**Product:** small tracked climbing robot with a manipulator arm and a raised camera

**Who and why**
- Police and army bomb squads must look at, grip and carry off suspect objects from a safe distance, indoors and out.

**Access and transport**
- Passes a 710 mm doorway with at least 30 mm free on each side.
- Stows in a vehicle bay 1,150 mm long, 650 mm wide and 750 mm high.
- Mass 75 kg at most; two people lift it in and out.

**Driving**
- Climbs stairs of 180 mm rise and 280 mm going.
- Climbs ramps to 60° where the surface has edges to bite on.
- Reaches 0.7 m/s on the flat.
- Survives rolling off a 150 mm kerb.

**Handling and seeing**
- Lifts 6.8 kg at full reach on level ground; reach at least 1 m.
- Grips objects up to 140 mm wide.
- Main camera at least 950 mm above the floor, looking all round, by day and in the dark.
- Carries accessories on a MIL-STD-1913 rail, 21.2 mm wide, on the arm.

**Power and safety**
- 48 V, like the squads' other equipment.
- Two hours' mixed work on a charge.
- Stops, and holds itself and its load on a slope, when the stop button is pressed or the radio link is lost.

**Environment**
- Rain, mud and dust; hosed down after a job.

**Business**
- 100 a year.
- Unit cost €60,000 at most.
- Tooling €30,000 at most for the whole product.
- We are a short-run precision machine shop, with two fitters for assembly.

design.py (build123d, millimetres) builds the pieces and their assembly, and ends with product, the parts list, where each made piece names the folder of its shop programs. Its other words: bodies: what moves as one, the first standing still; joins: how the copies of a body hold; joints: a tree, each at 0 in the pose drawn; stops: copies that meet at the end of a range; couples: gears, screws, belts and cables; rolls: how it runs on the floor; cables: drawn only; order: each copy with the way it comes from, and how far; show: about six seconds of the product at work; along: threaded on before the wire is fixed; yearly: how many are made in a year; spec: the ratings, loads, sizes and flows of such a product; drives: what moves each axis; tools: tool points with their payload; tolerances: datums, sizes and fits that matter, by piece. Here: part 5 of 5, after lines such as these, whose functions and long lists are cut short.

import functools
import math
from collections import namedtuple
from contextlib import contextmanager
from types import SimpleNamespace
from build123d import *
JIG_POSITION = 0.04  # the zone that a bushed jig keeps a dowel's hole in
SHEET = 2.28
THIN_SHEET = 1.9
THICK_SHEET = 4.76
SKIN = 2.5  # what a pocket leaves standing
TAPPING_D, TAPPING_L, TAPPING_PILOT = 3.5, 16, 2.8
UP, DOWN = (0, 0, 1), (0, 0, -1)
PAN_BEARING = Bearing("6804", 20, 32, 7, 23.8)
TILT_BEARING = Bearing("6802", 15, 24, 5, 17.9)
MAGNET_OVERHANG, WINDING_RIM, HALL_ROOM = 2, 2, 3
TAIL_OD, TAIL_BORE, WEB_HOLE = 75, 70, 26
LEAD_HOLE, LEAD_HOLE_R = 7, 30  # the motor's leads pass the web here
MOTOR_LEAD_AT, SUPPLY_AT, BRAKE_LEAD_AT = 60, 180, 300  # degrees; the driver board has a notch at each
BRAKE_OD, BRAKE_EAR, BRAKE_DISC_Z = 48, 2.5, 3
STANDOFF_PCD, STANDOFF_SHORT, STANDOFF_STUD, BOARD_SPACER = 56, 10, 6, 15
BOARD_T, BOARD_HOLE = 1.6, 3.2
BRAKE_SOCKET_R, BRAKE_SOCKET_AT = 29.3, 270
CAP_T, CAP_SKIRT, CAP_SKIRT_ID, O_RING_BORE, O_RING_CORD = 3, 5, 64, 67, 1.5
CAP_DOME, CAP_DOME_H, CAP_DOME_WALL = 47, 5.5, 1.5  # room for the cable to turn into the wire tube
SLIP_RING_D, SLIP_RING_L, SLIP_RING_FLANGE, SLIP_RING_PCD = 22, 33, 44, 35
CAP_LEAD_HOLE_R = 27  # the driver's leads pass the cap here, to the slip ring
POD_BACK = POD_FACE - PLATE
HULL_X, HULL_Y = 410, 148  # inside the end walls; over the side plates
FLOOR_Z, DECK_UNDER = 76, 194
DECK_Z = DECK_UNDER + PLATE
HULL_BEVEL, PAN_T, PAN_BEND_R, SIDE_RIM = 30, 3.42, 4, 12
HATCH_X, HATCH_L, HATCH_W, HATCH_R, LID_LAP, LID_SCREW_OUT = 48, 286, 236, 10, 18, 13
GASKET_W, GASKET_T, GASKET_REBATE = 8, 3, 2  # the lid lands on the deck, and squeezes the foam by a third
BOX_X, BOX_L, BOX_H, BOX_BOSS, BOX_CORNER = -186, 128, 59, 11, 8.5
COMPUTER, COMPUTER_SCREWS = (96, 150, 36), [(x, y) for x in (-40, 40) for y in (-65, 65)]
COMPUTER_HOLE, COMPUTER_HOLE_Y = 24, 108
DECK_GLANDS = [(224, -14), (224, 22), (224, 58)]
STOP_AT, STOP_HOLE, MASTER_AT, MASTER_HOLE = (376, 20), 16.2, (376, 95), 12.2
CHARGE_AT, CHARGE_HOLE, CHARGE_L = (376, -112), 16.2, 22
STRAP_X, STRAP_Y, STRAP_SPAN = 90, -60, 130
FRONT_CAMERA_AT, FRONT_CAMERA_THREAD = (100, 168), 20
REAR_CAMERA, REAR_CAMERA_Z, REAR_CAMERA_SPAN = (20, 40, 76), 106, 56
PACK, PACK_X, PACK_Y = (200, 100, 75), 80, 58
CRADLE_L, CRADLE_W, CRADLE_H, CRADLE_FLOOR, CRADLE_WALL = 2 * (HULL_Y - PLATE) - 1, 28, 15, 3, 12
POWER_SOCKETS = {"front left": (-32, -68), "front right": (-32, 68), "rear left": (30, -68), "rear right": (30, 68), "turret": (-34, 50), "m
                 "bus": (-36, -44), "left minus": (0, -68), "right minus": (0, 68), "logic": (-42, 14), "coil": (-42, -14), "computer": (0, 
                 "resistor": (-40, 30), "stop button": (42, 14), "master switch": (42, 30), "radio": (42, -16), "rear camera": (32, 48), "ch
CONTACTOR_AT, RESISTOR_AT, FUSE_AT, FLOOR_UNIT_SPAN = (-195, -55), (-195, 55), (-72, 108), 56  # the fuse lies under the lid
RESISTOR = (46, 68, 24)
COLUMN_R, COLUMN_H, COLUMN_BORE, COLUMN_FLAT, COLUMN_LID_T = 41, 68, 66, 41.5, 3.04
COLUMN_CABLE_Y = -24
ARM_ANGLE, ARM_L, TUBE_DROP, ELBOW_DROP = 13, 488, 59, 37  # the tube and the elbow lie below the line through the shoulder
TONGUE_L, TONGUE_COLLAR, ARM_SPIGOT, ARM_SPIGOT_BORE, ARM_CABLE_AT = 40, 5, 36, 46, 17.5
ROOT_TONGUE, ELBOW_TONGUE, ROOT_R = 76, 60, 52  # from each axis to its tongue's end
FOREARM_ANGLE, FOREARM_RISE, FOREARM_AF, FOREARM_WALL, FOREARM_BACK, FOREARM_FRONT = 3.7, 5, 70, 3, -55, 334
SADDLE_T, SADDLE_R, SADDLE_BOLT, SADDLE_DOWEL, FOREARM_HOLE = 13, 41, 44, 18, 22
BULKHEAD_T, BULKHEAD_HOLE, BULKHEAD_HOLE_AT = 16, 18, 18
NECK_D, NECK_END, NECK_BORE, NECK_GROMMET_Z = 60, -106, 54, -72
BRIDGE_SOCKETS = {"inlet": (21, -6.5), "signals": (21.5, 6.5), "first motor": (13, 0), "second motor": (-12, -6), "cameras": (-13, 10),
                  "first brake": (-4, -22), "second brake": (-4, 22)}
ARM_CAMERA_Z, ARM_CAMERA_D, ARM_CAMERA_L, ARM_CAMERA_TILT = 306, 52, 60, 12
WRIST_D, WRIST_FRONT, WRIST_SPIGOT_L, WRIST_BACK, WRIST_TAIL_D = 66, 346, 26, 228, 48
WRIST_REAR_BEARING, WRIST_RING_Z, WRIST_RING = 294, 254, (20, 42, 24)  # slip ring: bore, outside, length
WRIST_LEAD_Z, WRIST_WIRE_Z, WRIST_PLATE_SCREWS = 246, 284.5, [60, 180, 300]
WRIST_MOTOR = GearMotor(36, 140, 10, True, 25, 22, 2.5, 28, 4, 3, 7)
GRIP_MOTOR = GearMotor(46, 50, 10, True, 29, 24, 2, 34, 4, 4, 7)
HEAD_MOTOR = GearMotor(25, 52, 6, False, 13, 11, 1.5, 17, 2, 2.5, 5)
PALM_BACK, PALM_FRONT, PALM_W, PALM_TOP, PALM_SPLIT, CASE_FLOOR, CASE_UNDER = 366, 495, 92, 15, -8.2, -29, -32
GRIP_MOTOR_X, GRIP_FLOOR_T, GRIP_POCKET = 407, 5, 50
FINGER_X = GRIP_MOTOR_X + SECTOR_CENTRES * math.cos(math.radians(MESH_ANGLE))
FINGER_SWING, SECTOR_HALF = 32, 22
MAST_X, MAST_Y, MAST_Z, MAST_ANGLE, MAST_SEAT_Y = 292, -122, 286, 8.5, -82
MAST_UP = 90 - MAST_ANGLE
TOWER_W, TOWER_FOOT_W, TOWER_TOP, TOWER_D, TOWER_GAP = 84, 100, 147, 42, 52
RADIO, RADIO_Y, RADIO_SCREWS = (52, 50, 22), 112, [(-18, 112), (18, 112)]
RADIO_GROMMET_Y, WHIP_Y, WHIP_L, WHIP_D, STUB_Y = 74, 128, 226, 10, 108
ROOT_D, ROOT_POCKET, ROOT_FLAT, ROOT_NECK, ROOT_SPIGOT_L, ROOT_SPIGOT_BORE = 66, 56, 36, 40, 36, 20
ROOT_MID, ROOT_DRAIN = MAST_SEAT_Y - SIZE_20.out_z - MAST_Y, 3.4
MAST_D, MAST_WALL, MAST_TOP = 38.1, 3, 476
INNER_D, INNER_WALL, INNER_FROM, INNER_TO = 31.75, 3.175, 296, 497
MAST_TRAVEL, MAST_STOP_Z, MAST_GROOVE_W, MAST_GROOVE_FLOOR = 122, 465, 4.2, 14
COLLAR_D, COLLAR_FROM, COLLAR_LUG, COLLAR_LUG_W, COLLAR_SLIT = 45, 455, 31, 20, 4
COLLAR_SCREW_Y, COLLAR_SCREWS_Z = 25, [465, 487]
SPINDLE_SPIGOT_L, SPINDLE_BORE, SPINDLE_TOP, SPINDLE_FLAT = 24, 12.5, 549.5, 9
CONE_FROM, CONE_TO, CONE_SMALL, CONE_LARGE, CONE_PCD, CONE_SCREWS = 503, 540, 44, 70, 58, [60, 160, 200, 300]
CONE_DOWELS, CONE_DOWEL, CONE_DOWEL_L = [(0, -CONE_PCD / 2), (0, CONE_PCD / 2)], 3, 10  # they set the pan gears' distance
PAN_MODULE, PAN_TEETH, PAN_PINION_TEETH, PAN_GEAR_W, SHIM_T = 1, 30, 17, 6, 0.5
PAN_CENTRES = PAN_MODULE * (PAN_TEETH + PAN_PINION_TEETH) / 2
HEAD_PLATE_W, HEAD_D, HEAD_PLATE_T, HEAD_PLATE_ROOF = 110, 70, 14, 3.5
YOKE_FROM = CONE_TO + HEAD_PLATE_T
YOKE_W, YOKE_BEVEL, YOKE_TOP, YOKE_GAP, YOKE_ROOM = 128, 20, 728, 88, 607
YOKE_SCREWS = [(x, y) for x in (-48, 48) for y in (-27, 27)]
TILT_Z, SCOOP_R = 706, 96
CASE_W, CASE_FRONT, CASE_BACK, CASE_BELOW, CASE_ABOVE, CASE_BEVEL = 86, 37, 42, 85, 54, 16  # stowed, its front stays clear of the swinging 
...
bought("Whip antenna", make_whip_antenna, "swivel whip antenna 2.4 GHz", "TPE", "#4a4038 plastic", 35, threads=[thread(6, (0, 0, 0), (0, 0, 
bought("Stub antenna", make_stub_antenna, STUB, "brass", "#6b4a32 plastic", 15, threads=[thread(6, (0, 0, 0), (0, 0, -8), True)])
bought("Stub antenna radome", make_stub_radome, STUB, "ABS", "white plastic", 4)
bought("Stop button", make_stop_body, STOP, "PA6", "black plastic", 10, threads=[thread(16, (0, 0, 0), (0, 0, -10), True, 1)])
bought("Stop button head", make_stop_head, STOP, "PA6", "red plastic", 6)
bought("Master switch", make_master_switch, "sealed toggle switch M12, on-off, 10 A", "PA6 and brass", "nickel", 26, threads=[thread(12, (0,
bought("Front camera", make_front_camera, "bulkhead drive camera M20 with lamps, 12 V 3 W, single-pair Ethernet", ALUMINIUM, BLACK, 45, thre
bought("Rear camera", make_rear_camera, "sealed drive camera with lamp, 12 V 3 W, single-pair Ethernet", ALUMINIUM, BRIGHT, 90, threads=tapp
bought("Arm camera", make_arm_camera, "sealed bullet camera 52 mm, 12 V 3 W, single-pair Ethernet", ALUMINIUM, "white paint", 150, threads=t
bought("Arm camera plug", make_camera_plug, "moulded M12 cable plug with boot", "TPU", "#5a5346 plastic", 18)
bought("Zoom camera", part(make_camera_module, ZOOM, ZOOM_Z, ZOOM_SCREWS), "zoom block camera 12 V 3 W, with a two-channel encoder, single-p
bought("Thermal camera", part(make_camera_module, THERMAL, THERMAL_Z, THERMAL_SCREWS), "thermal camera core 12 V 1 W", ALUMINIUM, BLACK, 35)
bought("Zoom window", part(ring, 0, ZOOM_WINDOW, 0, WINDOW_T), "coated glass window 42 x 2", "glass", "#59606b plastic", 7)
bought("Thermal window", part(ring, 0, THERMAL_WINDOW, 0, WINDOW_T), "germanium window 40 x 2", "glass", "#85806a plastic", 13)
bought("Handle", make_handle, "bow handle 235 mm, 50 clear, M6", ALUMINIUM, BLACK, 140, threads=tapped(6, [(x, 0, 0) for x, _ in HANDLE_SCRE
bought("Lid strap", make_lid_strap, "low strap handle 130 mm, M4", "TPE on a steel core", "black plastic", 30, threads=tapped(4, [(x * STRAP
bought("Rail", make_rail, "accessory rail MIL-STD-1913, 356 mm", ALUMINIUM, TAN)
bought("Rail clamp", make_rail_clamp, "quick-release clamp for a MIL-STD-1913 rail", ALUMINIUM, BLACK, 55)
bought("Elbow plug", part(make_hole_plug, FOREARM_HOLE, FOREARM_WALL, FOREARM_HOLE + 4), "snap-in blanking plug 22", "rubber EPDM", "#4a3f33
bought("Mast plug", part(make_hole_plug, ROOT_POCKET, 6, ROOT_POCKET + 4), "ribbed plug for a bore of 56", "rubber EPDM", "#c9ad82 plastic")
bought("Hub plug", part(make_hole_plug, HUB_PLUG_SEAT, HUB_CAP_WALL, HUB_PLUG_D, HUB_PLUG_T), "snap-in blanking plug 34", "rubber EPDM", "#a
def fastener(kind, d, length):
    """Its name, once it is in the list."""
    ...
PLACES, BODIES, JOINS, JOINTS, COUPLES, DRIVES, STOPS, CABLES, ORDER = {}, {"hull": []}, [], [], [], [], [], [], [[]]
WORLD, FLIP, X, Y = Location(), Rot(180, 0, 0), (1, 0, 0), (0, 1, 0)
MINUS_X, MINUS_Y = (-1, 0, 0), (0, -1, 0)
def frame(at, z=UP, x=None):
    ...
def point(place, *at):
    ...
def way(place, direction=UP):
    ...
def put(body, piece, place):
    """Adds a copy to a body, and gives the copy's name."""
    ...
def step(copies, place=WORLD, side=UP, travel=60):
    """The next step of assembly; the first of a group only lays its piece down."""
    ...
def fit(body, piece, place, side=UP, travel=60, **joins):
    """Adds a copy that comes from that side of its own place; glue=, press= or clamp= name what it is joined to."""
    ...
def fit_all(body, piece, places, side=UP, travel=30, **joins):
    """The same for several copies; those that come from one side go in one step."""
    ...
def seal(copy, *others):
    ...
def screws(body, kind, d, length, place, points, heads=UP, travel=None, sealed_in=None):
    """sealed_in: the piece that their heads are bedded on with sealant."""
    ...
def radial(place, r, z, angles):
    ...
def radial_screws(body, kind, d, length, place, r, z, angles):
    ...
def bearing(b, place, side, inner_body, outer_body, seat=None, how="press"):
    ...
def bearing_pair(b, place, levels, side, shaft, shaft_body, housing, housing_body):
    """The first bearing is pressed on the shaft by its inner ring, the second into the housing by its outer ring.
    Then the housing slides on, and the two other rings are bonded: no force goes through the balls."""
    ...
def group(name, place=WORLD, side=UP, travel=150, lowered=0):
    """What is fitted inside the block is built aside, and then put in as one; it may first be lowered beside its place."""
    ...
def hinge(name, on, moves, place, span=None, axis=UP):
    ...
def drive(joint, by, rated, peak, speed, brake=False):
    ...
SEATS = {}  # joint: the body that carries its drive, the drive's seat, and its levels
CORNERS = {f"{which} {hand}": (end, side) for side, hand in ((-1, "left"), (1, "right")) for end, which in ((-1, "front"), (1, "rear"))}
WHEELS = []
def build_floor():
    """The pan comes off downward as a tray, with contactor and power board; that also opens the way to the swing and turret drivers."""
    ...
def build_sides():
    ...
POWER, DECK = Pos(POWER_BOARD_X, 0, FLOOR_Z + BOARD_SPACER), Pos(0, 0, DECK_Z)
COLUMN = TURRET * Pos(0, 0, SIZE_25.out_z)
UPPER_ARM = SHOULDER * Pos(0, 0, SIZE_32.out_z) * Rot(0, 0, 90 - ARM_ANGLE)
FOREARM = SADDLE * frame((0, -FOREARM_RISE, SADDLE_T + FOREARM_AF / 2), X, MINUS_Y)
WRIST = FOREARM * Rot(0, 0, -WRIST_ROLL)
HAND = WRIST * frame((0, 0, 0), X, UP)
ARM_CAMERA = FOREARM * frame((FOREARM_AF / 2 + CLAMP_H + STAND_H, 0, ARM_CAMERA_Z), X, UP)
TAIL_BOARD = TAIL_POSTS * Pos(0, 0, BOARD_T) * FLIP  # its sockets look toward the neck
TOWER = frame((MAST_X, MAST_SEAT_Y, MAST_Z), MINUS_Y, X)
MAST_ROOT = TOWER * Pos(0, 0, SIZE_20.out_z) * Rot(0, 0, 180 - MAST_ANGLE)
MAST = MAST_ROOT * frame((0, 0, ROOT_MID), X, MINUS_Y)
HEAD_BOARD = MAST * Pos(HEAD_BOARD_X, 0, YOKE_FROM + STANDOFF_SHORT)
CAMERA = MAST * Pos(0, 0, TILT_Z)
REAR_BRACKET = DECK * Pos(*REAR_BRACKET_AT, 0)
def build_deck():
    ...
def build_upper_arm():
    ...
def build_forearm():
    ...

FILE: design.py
def build_camera():
    case = fit("camera", "Camera case", CAMERA)
    for name, z in (("Zoom window", ZOOM_Z), ("Thermal window", THERMAL_Z)):
        fit("camera", name, CAMERA * frame((0, WINDOW_T - CASE_FRONT, z), MINUS_Y), glue=case)
    for name in ("Zoom camera", "Thermal camera"):
        fit("camera", name, CAMERA, Y, 90)
    screws("camera", "Tapping screw", TAPPING_D, TAPPING_L, CAMERA, [(x, MODULE_SEAT + 2, z) for x, z in ZOOM_SCREWS + THERMAL_SCREWS], Y)
    face = CAMERA * frame((TILT_WALL_X, 0, 0), X, UP)
    motor = [put("camera", "Head motor", face), put("head", "Head motor shaft", face)]
    ORDER[-1].append({"put": motor, "path": [[v * (HEAD_MOTOR.shaft_l + 0.2) for v in way(CAMERA, MINUS_X)], [v * 70 for v in way(CAMERA, Y)]]})
    screws("camera", "Cap screw", 2.5, 6, face, level(3, gear_motor_screws(HEAD_MOTOR, 0)))
    rings = [bearing(TILT_BEARING, CAMERA * frame((side * (CASE_W / 2 - TILT_BEARING.width), 0, 0), (side, 0, 0)), UP, "head", "camera", case, "glue")[0] for side in (1, -1)]
    hinge("tilt", "head", "camera", CAMERA, [-45, 90], MINUS_X)
    drive("tilt", motor, 1, 2, 90)
    return case, motor[1], rings


def build_head():
    tube = fit("mast slide", "Mast inner tube", MAST)
    spindle = fit("mast slide", "Pan spindle", MAST, glue=tube)
    fit_all("mast slide", fastener("Dowel pin", 4, 8), radial(MAST, INNER_D / 2 - 8.5, SPINDLE_PIN_Z, [0, 180]), press=spindle)
    cone = bearing_pair(PAN_BEARING, MAST, (CONE_FROM, CONE_TO - PAN_BEARING.width), UP, spindle, "mast slide", "Pan housing", "head")
    fit_all("head", fastener("Dowel pin", CONE_DOWEL, CONE_DOWEL_L), [MAST * Pos(x, y, CONE_TO - CONE_DOWEL_L / 2 - 1) for x, y in CONE_DOWELS], press=cone)
    fit("mast slide", "Pan shim", MAST * Pos(0, 0, CONE_TO))
    gear = fit("mast slide", "Pan gear", MAST * Pos(0, 0, PAN_GEAR_Z), glue=spindle)  # the compound takes up the play of its flat
    fit("mast slide", "Circlip 20", MAST * Pos(0, 0, PAN_CLIP_Z), snap=spindle)
    top = MAST * Pos(0, 0, SPINDLE_TOP)
    step(slip_ring := [put("mast slide", "Pan slip ring", top), put("head", "Pan slip ring rotor", top)], top)
    face = MAST * Pos(PAN_CENTRES, 0, YOKE_FROM) * FLIP
    with group("head plate", MAST):
        plate = fit("head", "Head plate", MAST)
        step(motor := [put("head", "Head motor", face * Rot(0, 0, 90)), put("pan pinion", "Head motor shaft", face)], MAST)
        screws("head", "Cap screw", 2.5, 6, face, level(HEAD_PLATE_ROOF, gear_motor_screws(HEAD_MOTOR, 90)))
        pinion = fit("pan pinion", "Pan pinion", face * Pos(0, 0, YOKE_FROM - PAN_CLIP_Z), glue=motor[1])
    JOINS.extend([[slip_ring[0], spindle, "glue"], [slip_ring[1], plate, "glue"]])
    seal(cone, plate)
    screws("head", "Cap screw", 3, 20, MAST, level(YOKE_FROM, [polar(CONE_PCD / 2, a) for a in CONE_SCREWS]))
    fit_all("head", f"Standoff M3x{STANDOFF_SHORT}", [HEAD_BOARD * Pos(x, y, -STANDOFF_SHORT) for x, y in BRIDGE_HOLES])
    fit("head", "Bridge board", HEAD_BOARD)
    screws("head", "Cap screw", 3, 6, HEAD_BOARD, level(BOARD_T, BRIDGE_HOLES))
    seal(plate, yoke := fit("head", "Yoke", MAST, travel=80))  # the camera's leads are plugged in, and hang out of its arm
    screws("head", "Tapping screw", TAPPING_D, TAPPING_L, MAST, level(YOKE_FROM - 5, YOKE_SCREWS), DOWN)
    with group("camera", MAST):
        case, tilt_shaft, rings = build_camera()
    seal(yoke, rings[1])
    for side, piece, inner in zip((1, -1), ("Tilt drive pivot", "Tilt cable pivot"), rings):
        place = CAMERA * frame((side * YOKE_W / 2, 0, 0), (side, 0, 0), UP)
        seal(yoke, pivot := fit("head", piece, place, glue=inner))
        JOINS.extend([[pivot, tilt_shaft, "glue"]] if side > 0 else [])  # the compound takes up the play of its flat
        screws("head", "Tapping screw", TAPPING_D, TAPPING_L, place, [(0, y * PIVOT_PCD / 2, PIVOT_FLANGE_T) for y in (-1, 1)])
    seal(case, fit("camera", "Camera back", CAMERA * frame((0, CASE_BACK + THIN_SHEET, 0), MINUS_Y, X), DOWN))  # last, when the leads are plugged in behind it
    screws("camera", "Tapping screw", TAPPING_D, TAPPING_L, CAMERA, [(x, CASE_BACK + THIN_SHEET, z) for x, z in CASE_BACK_SCREWS], Y)
    hinge("pan", "mast slide", "head", MAST * Pos(0, 0, CONE_TO))
    hinge("pan pinion", "head", "pan pinion", MAST * Pos(PAN_CENTRES, 0, YOKE_FROM))
    COUPLES.append({"follows": "pan pinion", "drive": "pan", "ratio": PAN_TEETH / PAN_PINION_TEETH, "between": [pinion, gear]})
    drive("pan", motor, 1.5, 3, 90)
    return tube


def build_mast():
    with group("mast", MAST, UP, 60):
        outer = fit("mast", "Mast tube", MAST)
        clamp = fit("mast", "Mast clamp", MAST, clamp=outer)
        JOINTS.append(slide := {"name": "mast extension", "type": "slide", "on": "mast", "moves": "mast slide", "at": point(MAST, 0, 0, MAST_TOP), "axis": way(MAST), "range": [0, MAST_TRAVEL]})
        with group("head", MAST, UP, 220):
            slide["holds_by"] = [clamp, inner := build_head()]
        stop, = radial_screws("mast", "Cap screw", 4, 8, MAST, COLLAR_D / 2, MAST_STOP_Z, [270])
        screws("mast", "Cap screw", 4, 16, MAST, [(COLLAR_LUG_W / 2 - 1, COLLAR_SCREW_Y, z) for z in COLLAR_SCREWS_Z], X)
    radial_screws("mast", "Tan screw", 4, 8, MAST, MAST_D / 2, ROOT_SCREW_Z, [0, 180])
    STOPS.extend({"joint": "mast extension", "at": at, "between": [stop, inner]} for at in (0, MAST_TRAVEL))


def build_lid():
    """The packs are charged in place, by the socket on the deck. The lid comes off only to renew them or the main fuse."""
    fit_all("hull", "Battery pack", [Pos(PACK_X, y, FLOOR_Z + CRADLE_FLOOR) for y in (-PACK_Y, PACK_Y)], travel=140)
    top = Pos(PACK_X, 0, FLOOR_Z + PACK_POST_L)
    with group("battery strap", travel=60):
        strap = fit("hull", "Battery strap", top)
        fit("hull", "Battery pad", top * FLIP, glue=strap)
    screws("hull", "Cap screw", 6, 16, top, level(THICK_SHEET))
    hatch = DECK * Pos(HATCH_X, 0, 0)
    fit("hull", "Lid gasket", hatch * Pos(0, 0, -GASKET_REBATE), travel=20, glue="Deck-1")
    with group("lid", travel=20):
        fit("hull", "Lid", hatch)
        fit("hull", "Lid strap", DECK * Pos(STRAP_X, STRAP_Y, SHEET))
        screws("hull", "Sealing screw", 4, 8, hatch, level(0, STRAP_SCREWS), DOWN)
    screws("hull", "Tan screw", 4, 8, hatch, level(SHEET, LID_SCREWS), travel=70)


for build in (build_floor, build_sides, build_deck, build_lid, build_upper_arm, build_forearm, build_mast):
    build()


# ================================================================ cables
BUS_CABLE, ARM_CABLE, LEAD, THIN_LEAD, LONGEST_LEG = 6, 4, 3, 2, 45
RED = "red rubber"


def cable(d, *stretches, finish="black rubber"):
    """Each stretch is (body, place, corner, corner, ...). Every corner is rounded as widely as its neighbours allow."""
    bodies, spots = zip(*[(body, Vector(point(place, *at))) for body, place, *corners in stretches for at in corners])
    runs = [b - a for a, b in zip(spots, spots[1:])]
    room = [run.length * (0.98 if k in (0, len(runs) - 1) else 0.49) for k, run in enumerate(runs)]
    through = [(bodies[0], spots[0], runs[0])]
    for k in range(1, len(runs)):
        leg = min(room[k - 1], room[k], LONGEST_LEG)
        through += [(bodies[k], spots[k] - runs[k - 1].normalized() * leg, runs[k - 1]), (bodies[k], spots[k] + runs[k].normalized() * leg, runs[k])]
    through.append((bodies[-1], spots[-1], runs[-1]))
    CABLES.append({"d": d, "finish": finish, "through": [[body, [round(v, 2) for v in at], [round(v, 4) for v in run.normalized()]] for body, at, run in through]})


def in_hull(*corners):
    return ("hull", WORLD, *corners)


def from_socket(name, rise):
    return ("hull", POWER, (*POWER_SOCKETS[name], BOARD_T), (*POWER_SOCKETS[name], rise - FLOOR_Z - BOARD_SPACER))


def at_bridge_board(body, board, socket, *heights):
    return (body, board, *[(*BRIDGE_SOCKETS[socket], BOARD_T + height) for height in heights])


def into_drive(joint, outside=35):
    """Through the grommet, and by the notch to the driver board."""
    on, seat, z = SEATS[joint]
    return (on, seat, (-TAIL_OD / 2 - outside, 0, z.grommet), (-LEAD_HOLE_R - 0.5, 0, z.grommet), (-LEAD_HOLE_R - 0.5, 0, z.board - BOARD_T))


def out_of_drive(joint):
    """From the driver board, round inside the cap, into the wire tube."""
    on, seat, z = SEATS[joint]
    turn = z.cap - CAP_DOME_H + CAP_DOME_WALL + ARM_CABLE / 2 + 0.5
    return (on, seat, (0, 24, z.board - BOARD_T), (0, 20, turn), (0, -2, turn), (0, -1, z.brake))


def wire_drives():
    for on, seat, z in SEATS.values():
        cable(ARM_CABLE, (on, seat, (*polar(LEAD_HOLE_R, MOTOR_LEAD_AT), z.web + HALL_ROOM), (*polar(LEAD_HOLE_R, MOTOR_LEAD_AT), z.board - BOARD_T)), finish=RED)
        through_notch = [(*polar(r, BRAKE_LEAD_AT), height) for r, height in ((BRAKE_OD / 2, z.brake - 6), (31, z.brake - 6), (30, z.board - BOARD_T - 7.5))]
        cable(THIN_LEAD, (on, seat, *through_notch, *[(*polar(BRAKE_SOCKET_R, BRAKE_SOCKET_AT), z.board - BOARD_T - above) for above in (7.5, 3.6)]))


def out_through_cap(joint):
    """From the driver board, through the hole in the slip ring's cap."""
    on, seat, z = SEATS[joint]
    return (on, seat, (0, -CAP_LEAD_HOLE_R, z.board - BOARD_T), (0, -CAP_LEAD_HOLE_R, z.cap - CAP_T))


def wire_corner(corner):
    end, side = CORNERS[corner]
    (_, seat, z), (pod, track_seat, track) = SEATS[f"{corner} swing"], SEATS[f"{corner} track"]
    along_side = [(-20, side * 123, 135), (200, side * 123, 135)] if end > 0 else [(-195, side * 102, 135)]
    cable(BUS_CABLE - 1, from_socket(corner, 135), in_hull(*along_side), into_drive(f"{corner} swing"))
    tail = z.cap - CAP_T - SLIP_RING_L
    cable(ARM_CABLE, out_through_cap(f"{corner} swing"), ("hull", seat, (0, -CAP_LEAD_HOLE_R, tail - 13), (0, -2, tail - 13), (0, -2, tail)))
    cable(ARM_CABLE, (pod, seat, (0, 0, z.cap + STANDOFF_SHORT)), (pod, track_seat, (0, 0, track.board - BOARD_T - 5), (-13, 0, track.board - BOARD_T - 3)))


def wire_hull():
    fuse_in, fuse_out, fuse_top = (FUSE_AT[0] + 15, FUSE_AT[1]), (FUSE_AT[0] - 15, FUSE_AT[1]), FLOOR_Z + 26
    logic_stud = (FUSE_AT[0] - LOGIC_STUD, FUSE_AT[1])
    contact_in, contact_out, contact_top = (CONTACTOR_AT[0], CONTACTOR_AT[1] + 10), (CONTACTOR_AT[0], CONTACTOR_AT[1] - 10), FLOOR_Z + 60
    socket_x, socket_z = PACK_X - PACK[0] / 2 - 6, FLOOR_Z + CRADLE_FLOOR + PACK[2] - 16
    for hand, y in (("left", -PACK_Y), ("right", PACK_Y)):
        inward = y - math.copysign(6, y)
        cable(BUS_CABLE, in_hull((socket_x, inward, socket_z), (-100, inward, socket_z), (*fuse_in, 160), (*fuse_in, fuse_top)), finish=RED)
        cable(BUS_CABLE, from_socket(f"{hand} minus", socket_z), in_hull((socket_x, 2 * y - inward, socket_z)))
    cable(BUS_CABLE + 2, in_hull((*fuse_out, fuse_top), (*fuse_out, 184), (*contact_in, 184), (*contact_in, contact_top)), finish=RED)
    cable(BUS_CABLE + 2, from_socket("bus", 168), in_hull((*contact_out, 168), (*contact_out, contact_top)), finish=RED)
    cable(LEAD, from_socket("logic", 128), in_hull((*logic_stud, 128), (*logic_stud, fuse_top)), finish=RED)
    cable(LEAD, from_socket("coil", 112), in_hull((-155, -40, 112), (CONTACTOR_AT[0] + 20, CONTACTOR_AT[1], 112)))
    cable(ARM_CABLE, from_socket("resistor", 118), in_hull((*RESISTOR_AT, 118), (*RESISTOR_AT, FLOOR_Z + RESISTOR[2])), finish=RED)
    up_to_computer = lambda x, height: in_hull((BOX_X + x, COMPUTER_HOLE_Y, height), (BOX_X + x, COMPUTER_HOLE_Y, DECK_Z + 22), (BOX_X + x, COMPUTER[1] / 2, DECK_Z + 22))
    cable(BUS_CABLE - 1, from_socket("computer", 172), up_to_computer(6, 172))
    cable(BUS_CABLE - 1, from_socket("data", 164), up_to_computer(0, 164))
    cable(ARM_CABLE, in_hull((-HULL_X - PAN_T + 24, *FRONT_CAMERA_AT), (-365, FRONT_CAMERA_AT[0], 180), (-300, 96, 181)), up_to_computer(-5.5, 178))
    for name, (x, y), bottom, lane in (("stop button", STOP_AT, DECK_Z - 34, 36), ("master switch", MASTER_AT, DECK_Z - SKIN - 20, 44)):
        cable(LEAD, from_socket(name, 172), in_hull((250, lane, 172), (320, 12 + lane / 8, 160), (x - 12, y, bottom - 22), (x, y, bottom - 22), (x, y, bottom)))
    cable(LEAD, from_socket("charge", 186), in_hull((0, -112, 186), (215, -112, 186), (240, -60, 186), (CHARGE_AT[0], -45, 186), (CHARGE_AT[0], -70, 160), (*CHARGE_AT, 160), (*CHARGE_AT, DECK_Z - CHARGE_L)), finish=RED)
    up_through = lambda gland, height: in_hull((gland[0] - 40, gland[1], 172), (*gland, 172), (*gland, height))
    mast_gland, radio_gland, camera_gland = DECK_GLANDS
    cable(BUS_CABLE - 1, from_socket("mast", 172), up_through(mast_gland, MAST_Z), (*into_drive("mast")[:2], *into_drive("mast")[3:]))
    cable(BUS_CABLE, from_socket("radio", 180), up_through(radio_gland, 262), in_hull((250, 24, 345), (MAST_X, 5, MAST_Z + RADIO_GROMMET_Y)),
          ("hull", TOWER, (0, RADIO_GROMMET_Y, 16 - TOWER_D), (0, RADIO_Y - RADIO[1] / 2, 16 - TOWER_D)))
    for side, y in ((1, WHIP_Y), (-1, STUB_Y)):
        cable(THIN_LEAD, ("hull", TOWER, (side * RADIO[0] / 2, y, -TOWER_D / 2), (side * (TOWER_W / 2 - 8), y, -TOWER_D / 2)))
    camera_x = THICK_SHEET + REAR_CAMERA[0] / 2
    cable(BUS_CABLE - 1, from_socket("rear camera", 180), up_through(camera_gland, 255), in_hull((320, 45, 245)),
          ("hull", REAR_BRACKET, (camera_x, 0, 30), (camera_x, 0, REAR_CAMERA_Z - REAR_CAMERA[2] / 2)))
    cable(BUS_CABLE - 1, from_socket("turret", 130), in_hull((-170, 4, 130)), into_drive("turret"))
    cable(BUS_CABLE - 1, out_through_cap("turret"))


def wire_arm():
    _, seat, z = SEATS["turret"]
    cable(BUS_CABLE - 1, ("turret", seat, (0, 0, z.cap + STANDOFF_SHORT)), ("turret", COLUMN, (0, 0, 22), (0, COLUMN_CABLE_Y, 52), (0, COLUMN_CABLE_Y, COLUMN_H + 16)), into_drive("shoulder", 12))
    lane, tongue = ARM_CABLE_AT + POD_BACK, ARM_L - ELBOW_TONGUE
    cable(ARM_CABLE, out_of_drive("shoulder"),
          ("upper arm", UPPER_ARM, (0, 0, -8), (0, 0, 28), (62, 44, 24), (90, TUBE_DROP, lane), (tongue + 14, TUBE_DROP, lane), (tongue + 12, TUBE_DROP + 14, 48), (tongue - 18, TUBE_DROP + 4, 64)), into_drive("elbow", 38))
    hole, socket = -BULKHEAD_HOLE_AT, part(at_bridge_board, "forearm", TAIL_BOARD)
    cable(ARM_CABLE, out_of_drive("elbow"), ("forearm", FOREARM, (-FOREARM_RISE, 6, 0), (hole, 4, -24), (hole, 4, -66)), socket("inlet", 20, 0))
    cable(LEAD, socket("first motor", 0, 20), ("forearm", FOREARM, (hole + 5, -1, -66), (hole + 5, -1, WRIST_BACK - WRIST_MOTOR.length)))
    cable(LEAD, socket("second motor", 0, 14), ("forearm", FOREARM, (hole, -4, -74), (hole, -4, 62), (-25, 4, 84), (-18, 20, 130), (0, 28, 190), (0, 28, WRIST_LEAD_Z - 3), (0, 17, WRIST_LEAD_Z + 4), (0, 17, WRIST_RING_Z)))
    # This lead has a plug inside the wrist shaft's head, where the gripper comes off.
    cable(LEAD, ("hand", WRIST, (13, 0, WRIST_RING_Z + WRIST_RING[2]), (13, 0, WRIST_WIRE_Z - 1), (0, 0, WRIST_WIRE_Z + 1), (0, 0, WRIST_FRONT - 20), (3, 0, PALM_BACK), (3, 0, GRIP_MOTOR_X - GRIP_MOTOR.d / 2)))
    plug_end = -ARM_CAMERA_L / 2 - CAMERA_PLUG_L
    cable(BUS_CABLE, ("forearm", ARM_CAMERA * ARM_CAMERA_AXIS, (0, 0, plug_end), (0, 0, plug_end - 12)),
          ("forearm", FOREARM, (182, 0, 175), (178, -6, 105), (135, -18, 30), (75, -34, -12), (25, -47, -22), (-35, -47, -40), (-72, -28, -62), (-66, 0, NECK_GROMMET_Z),
           (8, 0, NECK_GROMMET_Z)), socket("cameras", 0), finish="#5a5346 plastic")


def wire_mast():
    coil = [(*polar(15, 90 * k), 100 + 7 * k) for k in range(25)]  # it stretches when the mast is drawn out
    cable(ARM_CABLE, out_of_drive("mast"), ("mast", MAST_ROOT, (0, 0, ROOT_MID + 3), (ROOT_D / 2, 0, ROOT_MID)), ("mast", MAST, (0, 0, 84), *coil), ("mast slide", MAST, (0, 0, INNER_FROM - 8), (0, 0, SPINDLE_TOP - 18)))
    board, arm = YOKE_FROM + STANDOFF_SHORT, -(YOKE_W + YOKE_GAP) / 4
    cable(LEAD, ("head", MAST, (0, 0, SPINDLE_TOP + 6), (0, 0, board)))
    cable(LEAD, at_bridge_board("head", HEAD_BOARD, "first motor", 0, 34), ("head", MAST, (PAN_CENTRES - HEAD_MOTOR.d / 2, 0, board + BOARD_T + 34)))
    for socket, y, corners in (("second motor", -1.6, [(-34, 0, 0), (TILT_WALL_X - HEAD_MOTOR.length, -4, 0)]),
                               ("cameras", 1.6, [(-29, 1.6, 0), (-29, 22, -6), (-29, 22, ZOOM_Z + 10), (-ZOOM[0] / 2, 22, ZOOM_Z + 10)])):
        cable(LEAD, at_bridge_board("head", HEAD_BOARD, socket, 0, 17), ("head", MAST, (arm, y, YOKE_ROOM - 2), (arm, y, TILT_Z)), ("camera", CAMERA, *corners))
    cable(THIN_LEAD, ("camera", CAMERA, (0, 22, ZOOM_Z + ZOOM[1] / 2), (0, 22, THERMAL_Z), (0, CASE_WALL + 1 - CASE_FRONT + THERMAL[2], THERMAL_Z)))


for corner in CORNERS:
    wire_corner(corner)
for wire in (wire_drives, wire_hull, wire_arm, wire_mast):
    wire()

def placed(piece):
    shape = MAKERS[piece]()
    return [place * shape for place in PLACES[piece]]


if __name__ == "__main__":
    assembly = Compound(children=[
        *placed("Swing rotor hub"),  # Swing rotor hub
        *placed("Shoulder rotor hub"),  # Shoulder rotor hub
        *placed("Track rotor hub"),  # Track rotor hub
        *placed("Swing wire tube"),  # Swing wire tube
        *placed("Shoulder wire tube"),  # Shoulder wire tube
        *placed("Mast wire tube"),  # Mast wire tube
        *placed("Slip ring cap"),  # Slip ring cap
        *placed("Tension post"),  # Tension post
        *placed("Idler fork"),  # Idler fork
        *placed("Battery post"),  # Battery post
        *placed("Turret column"),  # Turret column
        *placed("Forearm bulkhead"),  # Forearm bulkhead
        *placed("Camera stand"),  # Camera stand
        *placed("Wrist motor plate"),  # Wrist motor plate
        *placed("Pan spindle"),  # Pan spindle
        *placed("Track motor housing"),  # Track motor housing
        *placed("Hub cap"),  # Hub cap
        *placed("Mast inner tube"),  # Mast inner tube
        *placed("Mast clamp"),  # Mast clamp
        *placed("Clutch disc"),  # Clutch disc
        *placed("Clutch ring"),  # Clutch ring
        *placed("Cover post"),  # Cover post
        *placed("Idler sleeve"),  # Idler sleeve
        *placed("Battery cradle"),  # Battery cradle
        *placed("Floor rib"),  # Floor rib
        *placed("Swing motor housing"),  # Swing motor housing
        *placed("Shoulder motor housing"),  # Shoulder motor housing
        *placed("Mast motor housing"),  # Mast motor housing
        *placed("Motor cap"),  # Motor cap
        *placed("Pod plate"),  # Pod plate
        *placed("Sprocket"),  # Sprocket
        *placed("Side plate"),  # Side plate
        *placed("Deck"),  # Deck
        *placed("Deck box"),  # Deck box
        *placed("Shoulder plate"),  # Shoulder plate
        *placed("Root plate"),  # Root plate
        *placed("Elbow plate"),  # Elbow plate
        *placed("Shoulder tube end"),  # Shoulder tube end
        *placed("Elbow tube end"),  # Elbow tube end
        *placed("Arm tube"),  # Arm tube
        *placed("Elbow saddle"),  # Elbow saddle
        *placed("Forearm neck"),  # Forearm neck
        *placed("Tower"),  # Tower
        *placed("Mast root"),  # Mast root
        *placed("Mast tube"),  # Mast tube
        *placed("Pan housing"),  # Pan housing
        *placed("Head plate"),  # Head plate
        *placed("Tilt cable pivot"),  # Tilt cable pivot
        *placed("Pod cover"),  # Pod cover
        *placed("Belly pan"),  # Belly pan
        *placed("Lid"),  # Lid
        *placed("Tower cover"),  # Tower cover
        *placed("Camera back"),  # Camera back
        *placed("Battery strap"),  # Battery strap
        *placed("Handle plate"),  # Handle plate
        *placed("Column lid"),  # Column lid
        *placed("Forearm strip"),  # Forearm strip
        *placed("Rear camera bracket"),  # Rear camera bracket
        *placed("Tail can"),  # Tail can
        *placed("Wrist housing"),  # Wrist housing
        *placed("Wrist shaft"),  # Wrist shaft
        *placed("Wrist cup"),  # Wrist cup
        *placed("Palm"),  # Palm
        *placed("Gear case"),  # Gear case
        *placed("Finger"),  # Finger
        *placed("Grip motor sleeve"),  # Grip motor sleeve
        *placed("Root cover"),  # Root cover
        *placed("Yoke"),  # Yoke
        *placed("Camera case"),  # Camera case
        *placed("Gear cover"),  # Gear cover
        *placed("Jaw plate"),  # Jaw plate
        *placed("Finger gear"),  # Finger gear
        *placed("Grip sector"),  # Grip sector
        *placed("Grip pinion"),  # Grip pinion
        *placed("Pan gear"),  # Pan gear
        *placed("Pan pinion"),  # Pan pinion
        *placed("Lid gasket"),  # Lid gasket
        *placed("Battery pad"),  # Battery pad
        *placed("Joint driver board"),  # Joint driver board
        *placed("Bridge board"),  # Bridge board
        *placed("Power board"),  # Power board
        *placed("Track guide"),  # Track guide
        *placed("Idler roller"),  # Idler roller
        *placed("Hub ring"),  # Hub ring
        *placed("Tilt drive pivot"),  # Tilt drive pivot
        *placed("Finger pad"),  # Finger pad
        *placed("Wheel disc"),  # Wheel disc
        *placed("Forearm"),  # Forearm
        *placed("Grip motor cap"),  # Grip motor cap
        *placed("Track"),  # Track
        *placed("Swing reducer housing"),  # Swing reducer housing
        *placed("Swing reducer output"),  # Swing reducer output
        *placed("Swing reducer input"),  # Swing reducer input
        *placed("Shoulder reducer housing"),  # Shoulder reducer housing
        *placed("Shoulder reducer output"),  # Shoulder reducer output
        *placed("Shoulder reducer input"),  # Shoulder reducer input
        *placed("Track reducer housing"),  # Track reducer housing
        *placed("Track reducer output"),  # Track reducer output
        *placed("Track reducer input"),  # Track reducer input
        *placed("Mast reducer housing"),  # Mast reducer housing
        *placed("Mast reducer output"),  # Mast reducer output
        *placed("Mast reducer input"),  # Mast reducer input
        *placed("Stator 70"),  # Stator 70
        *placed("Rotor 70"),  # Rotor 70
        *placed("Stator 85"),  # Stator 85
        *placed("Rotor 85"),  # Rotor 85
        *placed("Track stator 70"),  # Track stator 70
        *placed("Track rotor 70"),  # Track rotor 70
        *placed("Wrist motor"),  # Wrist motor
        *placed("Wrist motor shaft"),  # Wrist motor shaft
        *placed("Grip motor"),  # Grip motor
        *placed("Grip motor shaft"),  # Grip motor shaft
        *placed("Head motor"),  # Head motor
        *placed("Head motor shaft"),  # Head motor shaft
        *placed("Key 18"),  # Key 18
        *placed("Brake"),  # Brake
        *placed("Brake disc"),  # Brake disc
        *placed("Twin brake"),  # Twin brake
        *placed("Twin brake disc"),  # Twin brake disc
        *placed("Bearing 6001 inner ring"),  # Bearing 6001 inner ring
        *placed("Bearing 6001 outer ring"),  # Bearing 6001 outer ring
        *placed("Bearing 6805 inner ring"),  # Bearing 6805 inner ring
        *placed("Bearing 6805 outer ring"),  # Bearing 6805 outer ring
        *placed("Bearing 6804 inner ring"),  # Bearing 6804 inner ring
        *placed("Bearing 6804 outer ring"),  # Bearing 6804 outer ring
        *placed("Bearing 6802 inner ring"),  # Bearing 6802 inner ring
        *placed("Bearing 6802 outer ring"),  # Bearing 6802 outer ring
        *placed("Circlip 20"),  # Circlip 20
        *placed("Circlip 25"),  # Circlip 25
        *placed("Standoff M3x10"),  # Standoff M3x10
        *placed("Standoff M3x15"),  # Standoff M3x15
        *placed("Standoff M3x20"),  # Standoff M3x20
        *placed("Standoff M3x60"),  # Standoff M3x60
        *placed("Board spacer"),  # Board spacer
        *placed("Front camera nut"),  # Front camera nut
        *placed("Stop button nut"),  # Stop button nut
        *placed("Charge socket nut"),  # Charge socket nut
        *placed("Master switch nut"),  # Master switch nut
        *placed("Lock nut"),  # Lock nut
        *placed("Output magnet ring"),  # Output magnet ring
        *placed("Slip ring"),  # Slip ring
        *placed("Slip ring rotor"),  # Slip ring rotor
        *placed("Turret slip ring"),  # Turret slip ring
        *placed("Turret slip ring rotor"),  # Turret slip ring rotor
        *placed("Wrist slip ring"),  # Wrist slip ring
        *placed("Wrist slip ring rotor"),  # Wrist slip ring rotor
        *placed("Pan slip ring"),  # Pan slip ring
        *placed("Pan slip ring rotor"),  # Pan slip ring rotor
        *placed("O-ring"),  # O-ring
        *placed("Finger O-ring"),  # Finger O-ring
        *placed("Grommet"),  # Grommet
        *placed("Tube grommet"),  # Tube grommet
        *placed("Vent"),  # Vent
        *placed("Track cords"),  # Track cords
        *placed("Clutch lining"),  # Clutch lining
        *placed("Disc spring stack"),  # Disc spring stack
        *placed("Shoulder screw"),  # Shoulder screw
        *placed("Idler axle"),  # Idler axle
        *placed("Pinion bush"),  # Pinion bush
        *placed("Gland"),  # Gland
        *placed("Idler spacer"),  # Idler spacer
        *placed("Pan shim"),  # Pan shim
        *placed("Finger bush"),  # Finger bush
        *placed("Battery pack"),  # Battery pack
        *placed("Contactor"),  # Contactor
        *placed("Main fuse"),  # Main fuse
        *placed("Brake resistor"),  # Brake resistor
        *placed("Charge socket"),  # Charge socket
        *placed("Computer"),  # Computer
        *placed("Radio"),  # Radio
        *placed("Whip antenna"),  # Whip antenna
        *placed("Stub antenna"),  # Stub antenna
        *placed("Stub antenna radome"),  # Stub antenna radome
        *placed("Stop button"),  # Stop button
        *placed("Stop button head"),  # Stop button head
        *placed("Master switch"),  # Master switch
        *placed("Front camera"),  # Front camera
        *placed("Rear camera"),  # Rear camera
        *placed("Arm camera"),  # Arm camera
        *placed("Arm camera plug"),  # Arm camera plug
        *placed("Zoom camera"),  # Zoom camera
        *placed("Thermal camera"),  # Thermal camera
        *placed("Zoom window"),  # Zoom window
        *placed("Thermal window"),  # Thermal window
        *placed("Handle"),  # Handle
        *placed("Lid strap"),  # Lid strap
        *placed("Rail"),  # Rail
        *placed("Rail clamp"),  # Rail clamp
        *placed("Elbow plug"),  # Elbow plug
        *placed("Mast plug"),  # Mast plug
        *placed("Hub plug"),  # Hub plug
        *placed("Button screw M6x16"),  # Button screw M6x16
        *placed("Sunk sealing screw M4x10"),  # Sunk sealing screw M4x10
        *placed("Sunk sealing screw M3x10"),  # Sunk sealing screw M3x10
        *placed("Cap screw M3x6"),  # Cap screw M3x6
        *placed("Cap screw M4x25"),  # Cap screw M4x25
        *placed("Sunk screw M4x10"),  # Sunk screw M4x10
        *placed("Sunk screw M3x8"),  # Sunk screw M3x8
        *placed("Cap screw M3x16"),  # Cap screw M3x16
        *placed("Cap screw M4x10"),  # Cap screw M4x10
        *placed("Set screw M4x6"),  # Set screw M4x6
        *placed("Button screw M5x16"),  # Button screw M5x16
        *placed("Jack bolt M6x80"),  # Jack bolt M6x80
        *placed("Tan screw M4x20"),  # Tan screw M4x20
        *placed("Button screw M4x10"),  # Button screw M4x10
        *placed("Sunk screw M3x10"),  # Sunk screw M3x10
        *placed("Tan screw M4x12"),  # Tan screw M4x12
        *placed("Tan screw M5x12"),  # Tan screw M5x12
        *placed("Cap screw M4x8"),  # Cap screw M4x8
        *placed("Cap screw M4x12"),  # Cap screw M4x12
        *placed("Cap screw M3x25"),  # Cap screw M3x25
        *placed("Button screw M3x8"),  # Button screw M3x8
        *placed("Cap screw M6x20"),  # Cap screw M6x20
        *placed("Tan screw M4x10"),  # Tan screw M4x10
        *placed("Tan screw M4x16"),  # Tan screw M4x16
        *placed("Cap screw M6x16"),  # Cap screw M6x16
        *placed("Sealing screw M4x8"),  # Sealing screw M4x8
        *placed("Tan screw M4x8"),  # Tan screw M4x8
        *placed("Dowel pin 6x20"),  # Dowel pin 6x20
        *placed("Cap screw M5x30"),  # Cap screw M5x30
        *placed("Cap screw M5x16"),  # Cap screw M5x16
        *placed("Cap screw M6x25"),  # Cap screw M6x25
        *placed("Tan screw M5x10"),  # Tan screw M5x10
        *placed("Dowel pin 5x10"),  # Dowel pin 5x10
        *placed("Button screw M8x20"),  # Button screw M8x20
        *placed("Cap screw M4x20"),  # Cap screw M4x20
        *placed("Dowel pin 4x10"),  # Dowel pin 4x10
        *placed("Cap screw M3x12"),  # Cap screw M3x12
        *placed("Button screw M3x6"),  # Button screw M3x6
        *placed("Button screw M3x5"),  # Button screw M3x5
        *placed("Cap screw M3x8"),  # Cap screw M3x8
        *placed("Cap screw M4x30"),  # Cap screw M4x30
        *placed("Tan screw M8x80"),  # Tan screw M8x80
        *placed("Dowel pin 8x45"),  # Dowel pin 8x45
        *placed("Dowel pin 4x20"),  # Dowel pin 4x20
        *placed("Dowel pin 4x28"),  # Dowel pin 4x28
        *placed("Button screw M4x20"),  # Button screw M4x20
        *placed("Button screw M4x30"),  # Button screw M4x30
        *placed("Sunk screw M4x16"),  # Sunk screw M4x16
        *placed("Button screw M4x16"),  # Button screw M4x16
        *placed("Dowel pin 4x8"),  # Dowel pin 4x8
        *placed("Dowel pin 3x10"),  # Dowel pin 3x10
        *placed("Cap screw M2.5x6"),  # Cap screw M2.5x6
        *placed("Cap screw M3x20"),  # Cap screw M3x20
        *placed("Tapping screw 3.5x16"),  # Tapping screw 3.5x16
        *placed("Cap screw M4x16"),  # Cap screw M4x16
    ])

product = {
    "name": "Four-pod tracked robot with arm and camera mast",
    "yearly": 100,
    "pieces": {name: words for name, words in PIECES.items() if name in PLACES},
    "bodies": BODIES,
    "joins": JOINS,
    "joints": JOINTS,
    "stops": STOPS,
    "couples": COUPLES,
    "drives": DRIVES,
    "tools": [{"on": "Palm-1", "at": point(HAND, FINGER_X + JAW_X, 0, 0), "payload_kg": 6.8}],
    "rolls": {"along": [-1, 0, 0], "wheels": WHEELS},
    # Supply: two 48 V 8.4 Ah packs side by side, 40 A each -> 70 A fuse -> 100 A contactor -> power board. A 7.5 A fuse beside it feeds the logic lead,
    #   and by that lead the deck's socket charges the packs (54.6 V 3 A, through a 5 A fuse and a diode).
    # 48 V bus, 47 A running and 70 A peak: six XT30 plugs (15 A, 30 A peak), each with a 15 A fuse, the mast's with 3 A. A corner's plug feeds its swing driver
    #   (6.5 A running, 13 A peak) and on through a slip ring its track driver (9.4 A, 16.5 A). The turret's feeds the turret driver, a slip ring, the shoulder driver,
    #   the elbow driver and the forearm's bridge board, one after the other. The mast's feeds the mast driver, a slip ring and the head's bridge board.
    # Above 57.5 V a chopper on the power board sends what the motors give back into the brake resistor, 400 W.
    # Five signal cores run beside each supply: CAN, RUN and a second pair. CAN is one line from the forearm's bridge board to the head's, which both end it;
    #   at each corner a loop plug on the track driver sends it back by the second pair. In arm and mast that pair carries the cameras' Ethernet.
    # Joint driver board: three phases and Hall sensors of its motor, the 48 V brake, and the sensor of the joint's magnet ring, which sits on the board.
    # Bridge board, behind its own 2 A fuse: two gear motors with absolute encoders (wrist and gripper, each with a brake; pan and tilt), and 12 V 0.5 A for the cameras beside it.
    # 12 V 3 A, from the logic lead by a 2 A fuse and the master switch: computer, radio, front and rear camera, the contactor's coil and RUN.
    # Ethernet of radio, rear camera, arm and head meets on the power board's data socket, and goes on to the computer; the front camera has its own cable to it.
    #   The thermal camera's video goes into the zoom camera's encoder.
    # Stop: RUN is 12 V through the stop button and a transistor that the computer opens if the radio link fails. RUN alone feeds every gate driver and holds every brake open,
    #   so the drives lose their torque and the brakes close whatever the bus does; the contactor opens too, and the computer reads the button.
    # Start: RUN charges the bus through 10 ohms, and closes the contactor 0.15 s later.
    "cables": CABLES,
    "order": ORDER[0],
    "show": [
        {"move": {"roll": 300, "mast": MAST_UP, "front left swing": 40, "front right swing": 40}, "seconds": 1.5},
        {"move": {"shoulder": 70, "elbow": 80, "pan": 90, "tilt": -20, "rear left swing": 40, "rear right swing": 40}, "seconds": 1.5},
        {"move": {"shoulder": 135, "elbow": 110, "turret": 20, "wrist": 38, "grip": FINGER_SWING}, "seconds": 1.5},
        {"move": {"grip": 4}, "seconds": 0.6},
        {"move": {"shoulder": 100, "elbow": 105, "turret": -35, "wrist": 128, "pan": 55, "tilt": 10}, "seconds": 1.5},
    ],
    "tolerances": {"Forearm": {"features": [{"at": [0, (FOREARM_AF - FOREARM_WALL) / 2, z], "position": JIG_POSITION} for z in (-SADDLE_DOWEL, SADDLE_DOWEL)]}},
    "spec": {"size": [None, 584, None], "grams": 84000, "volts": 48},
}
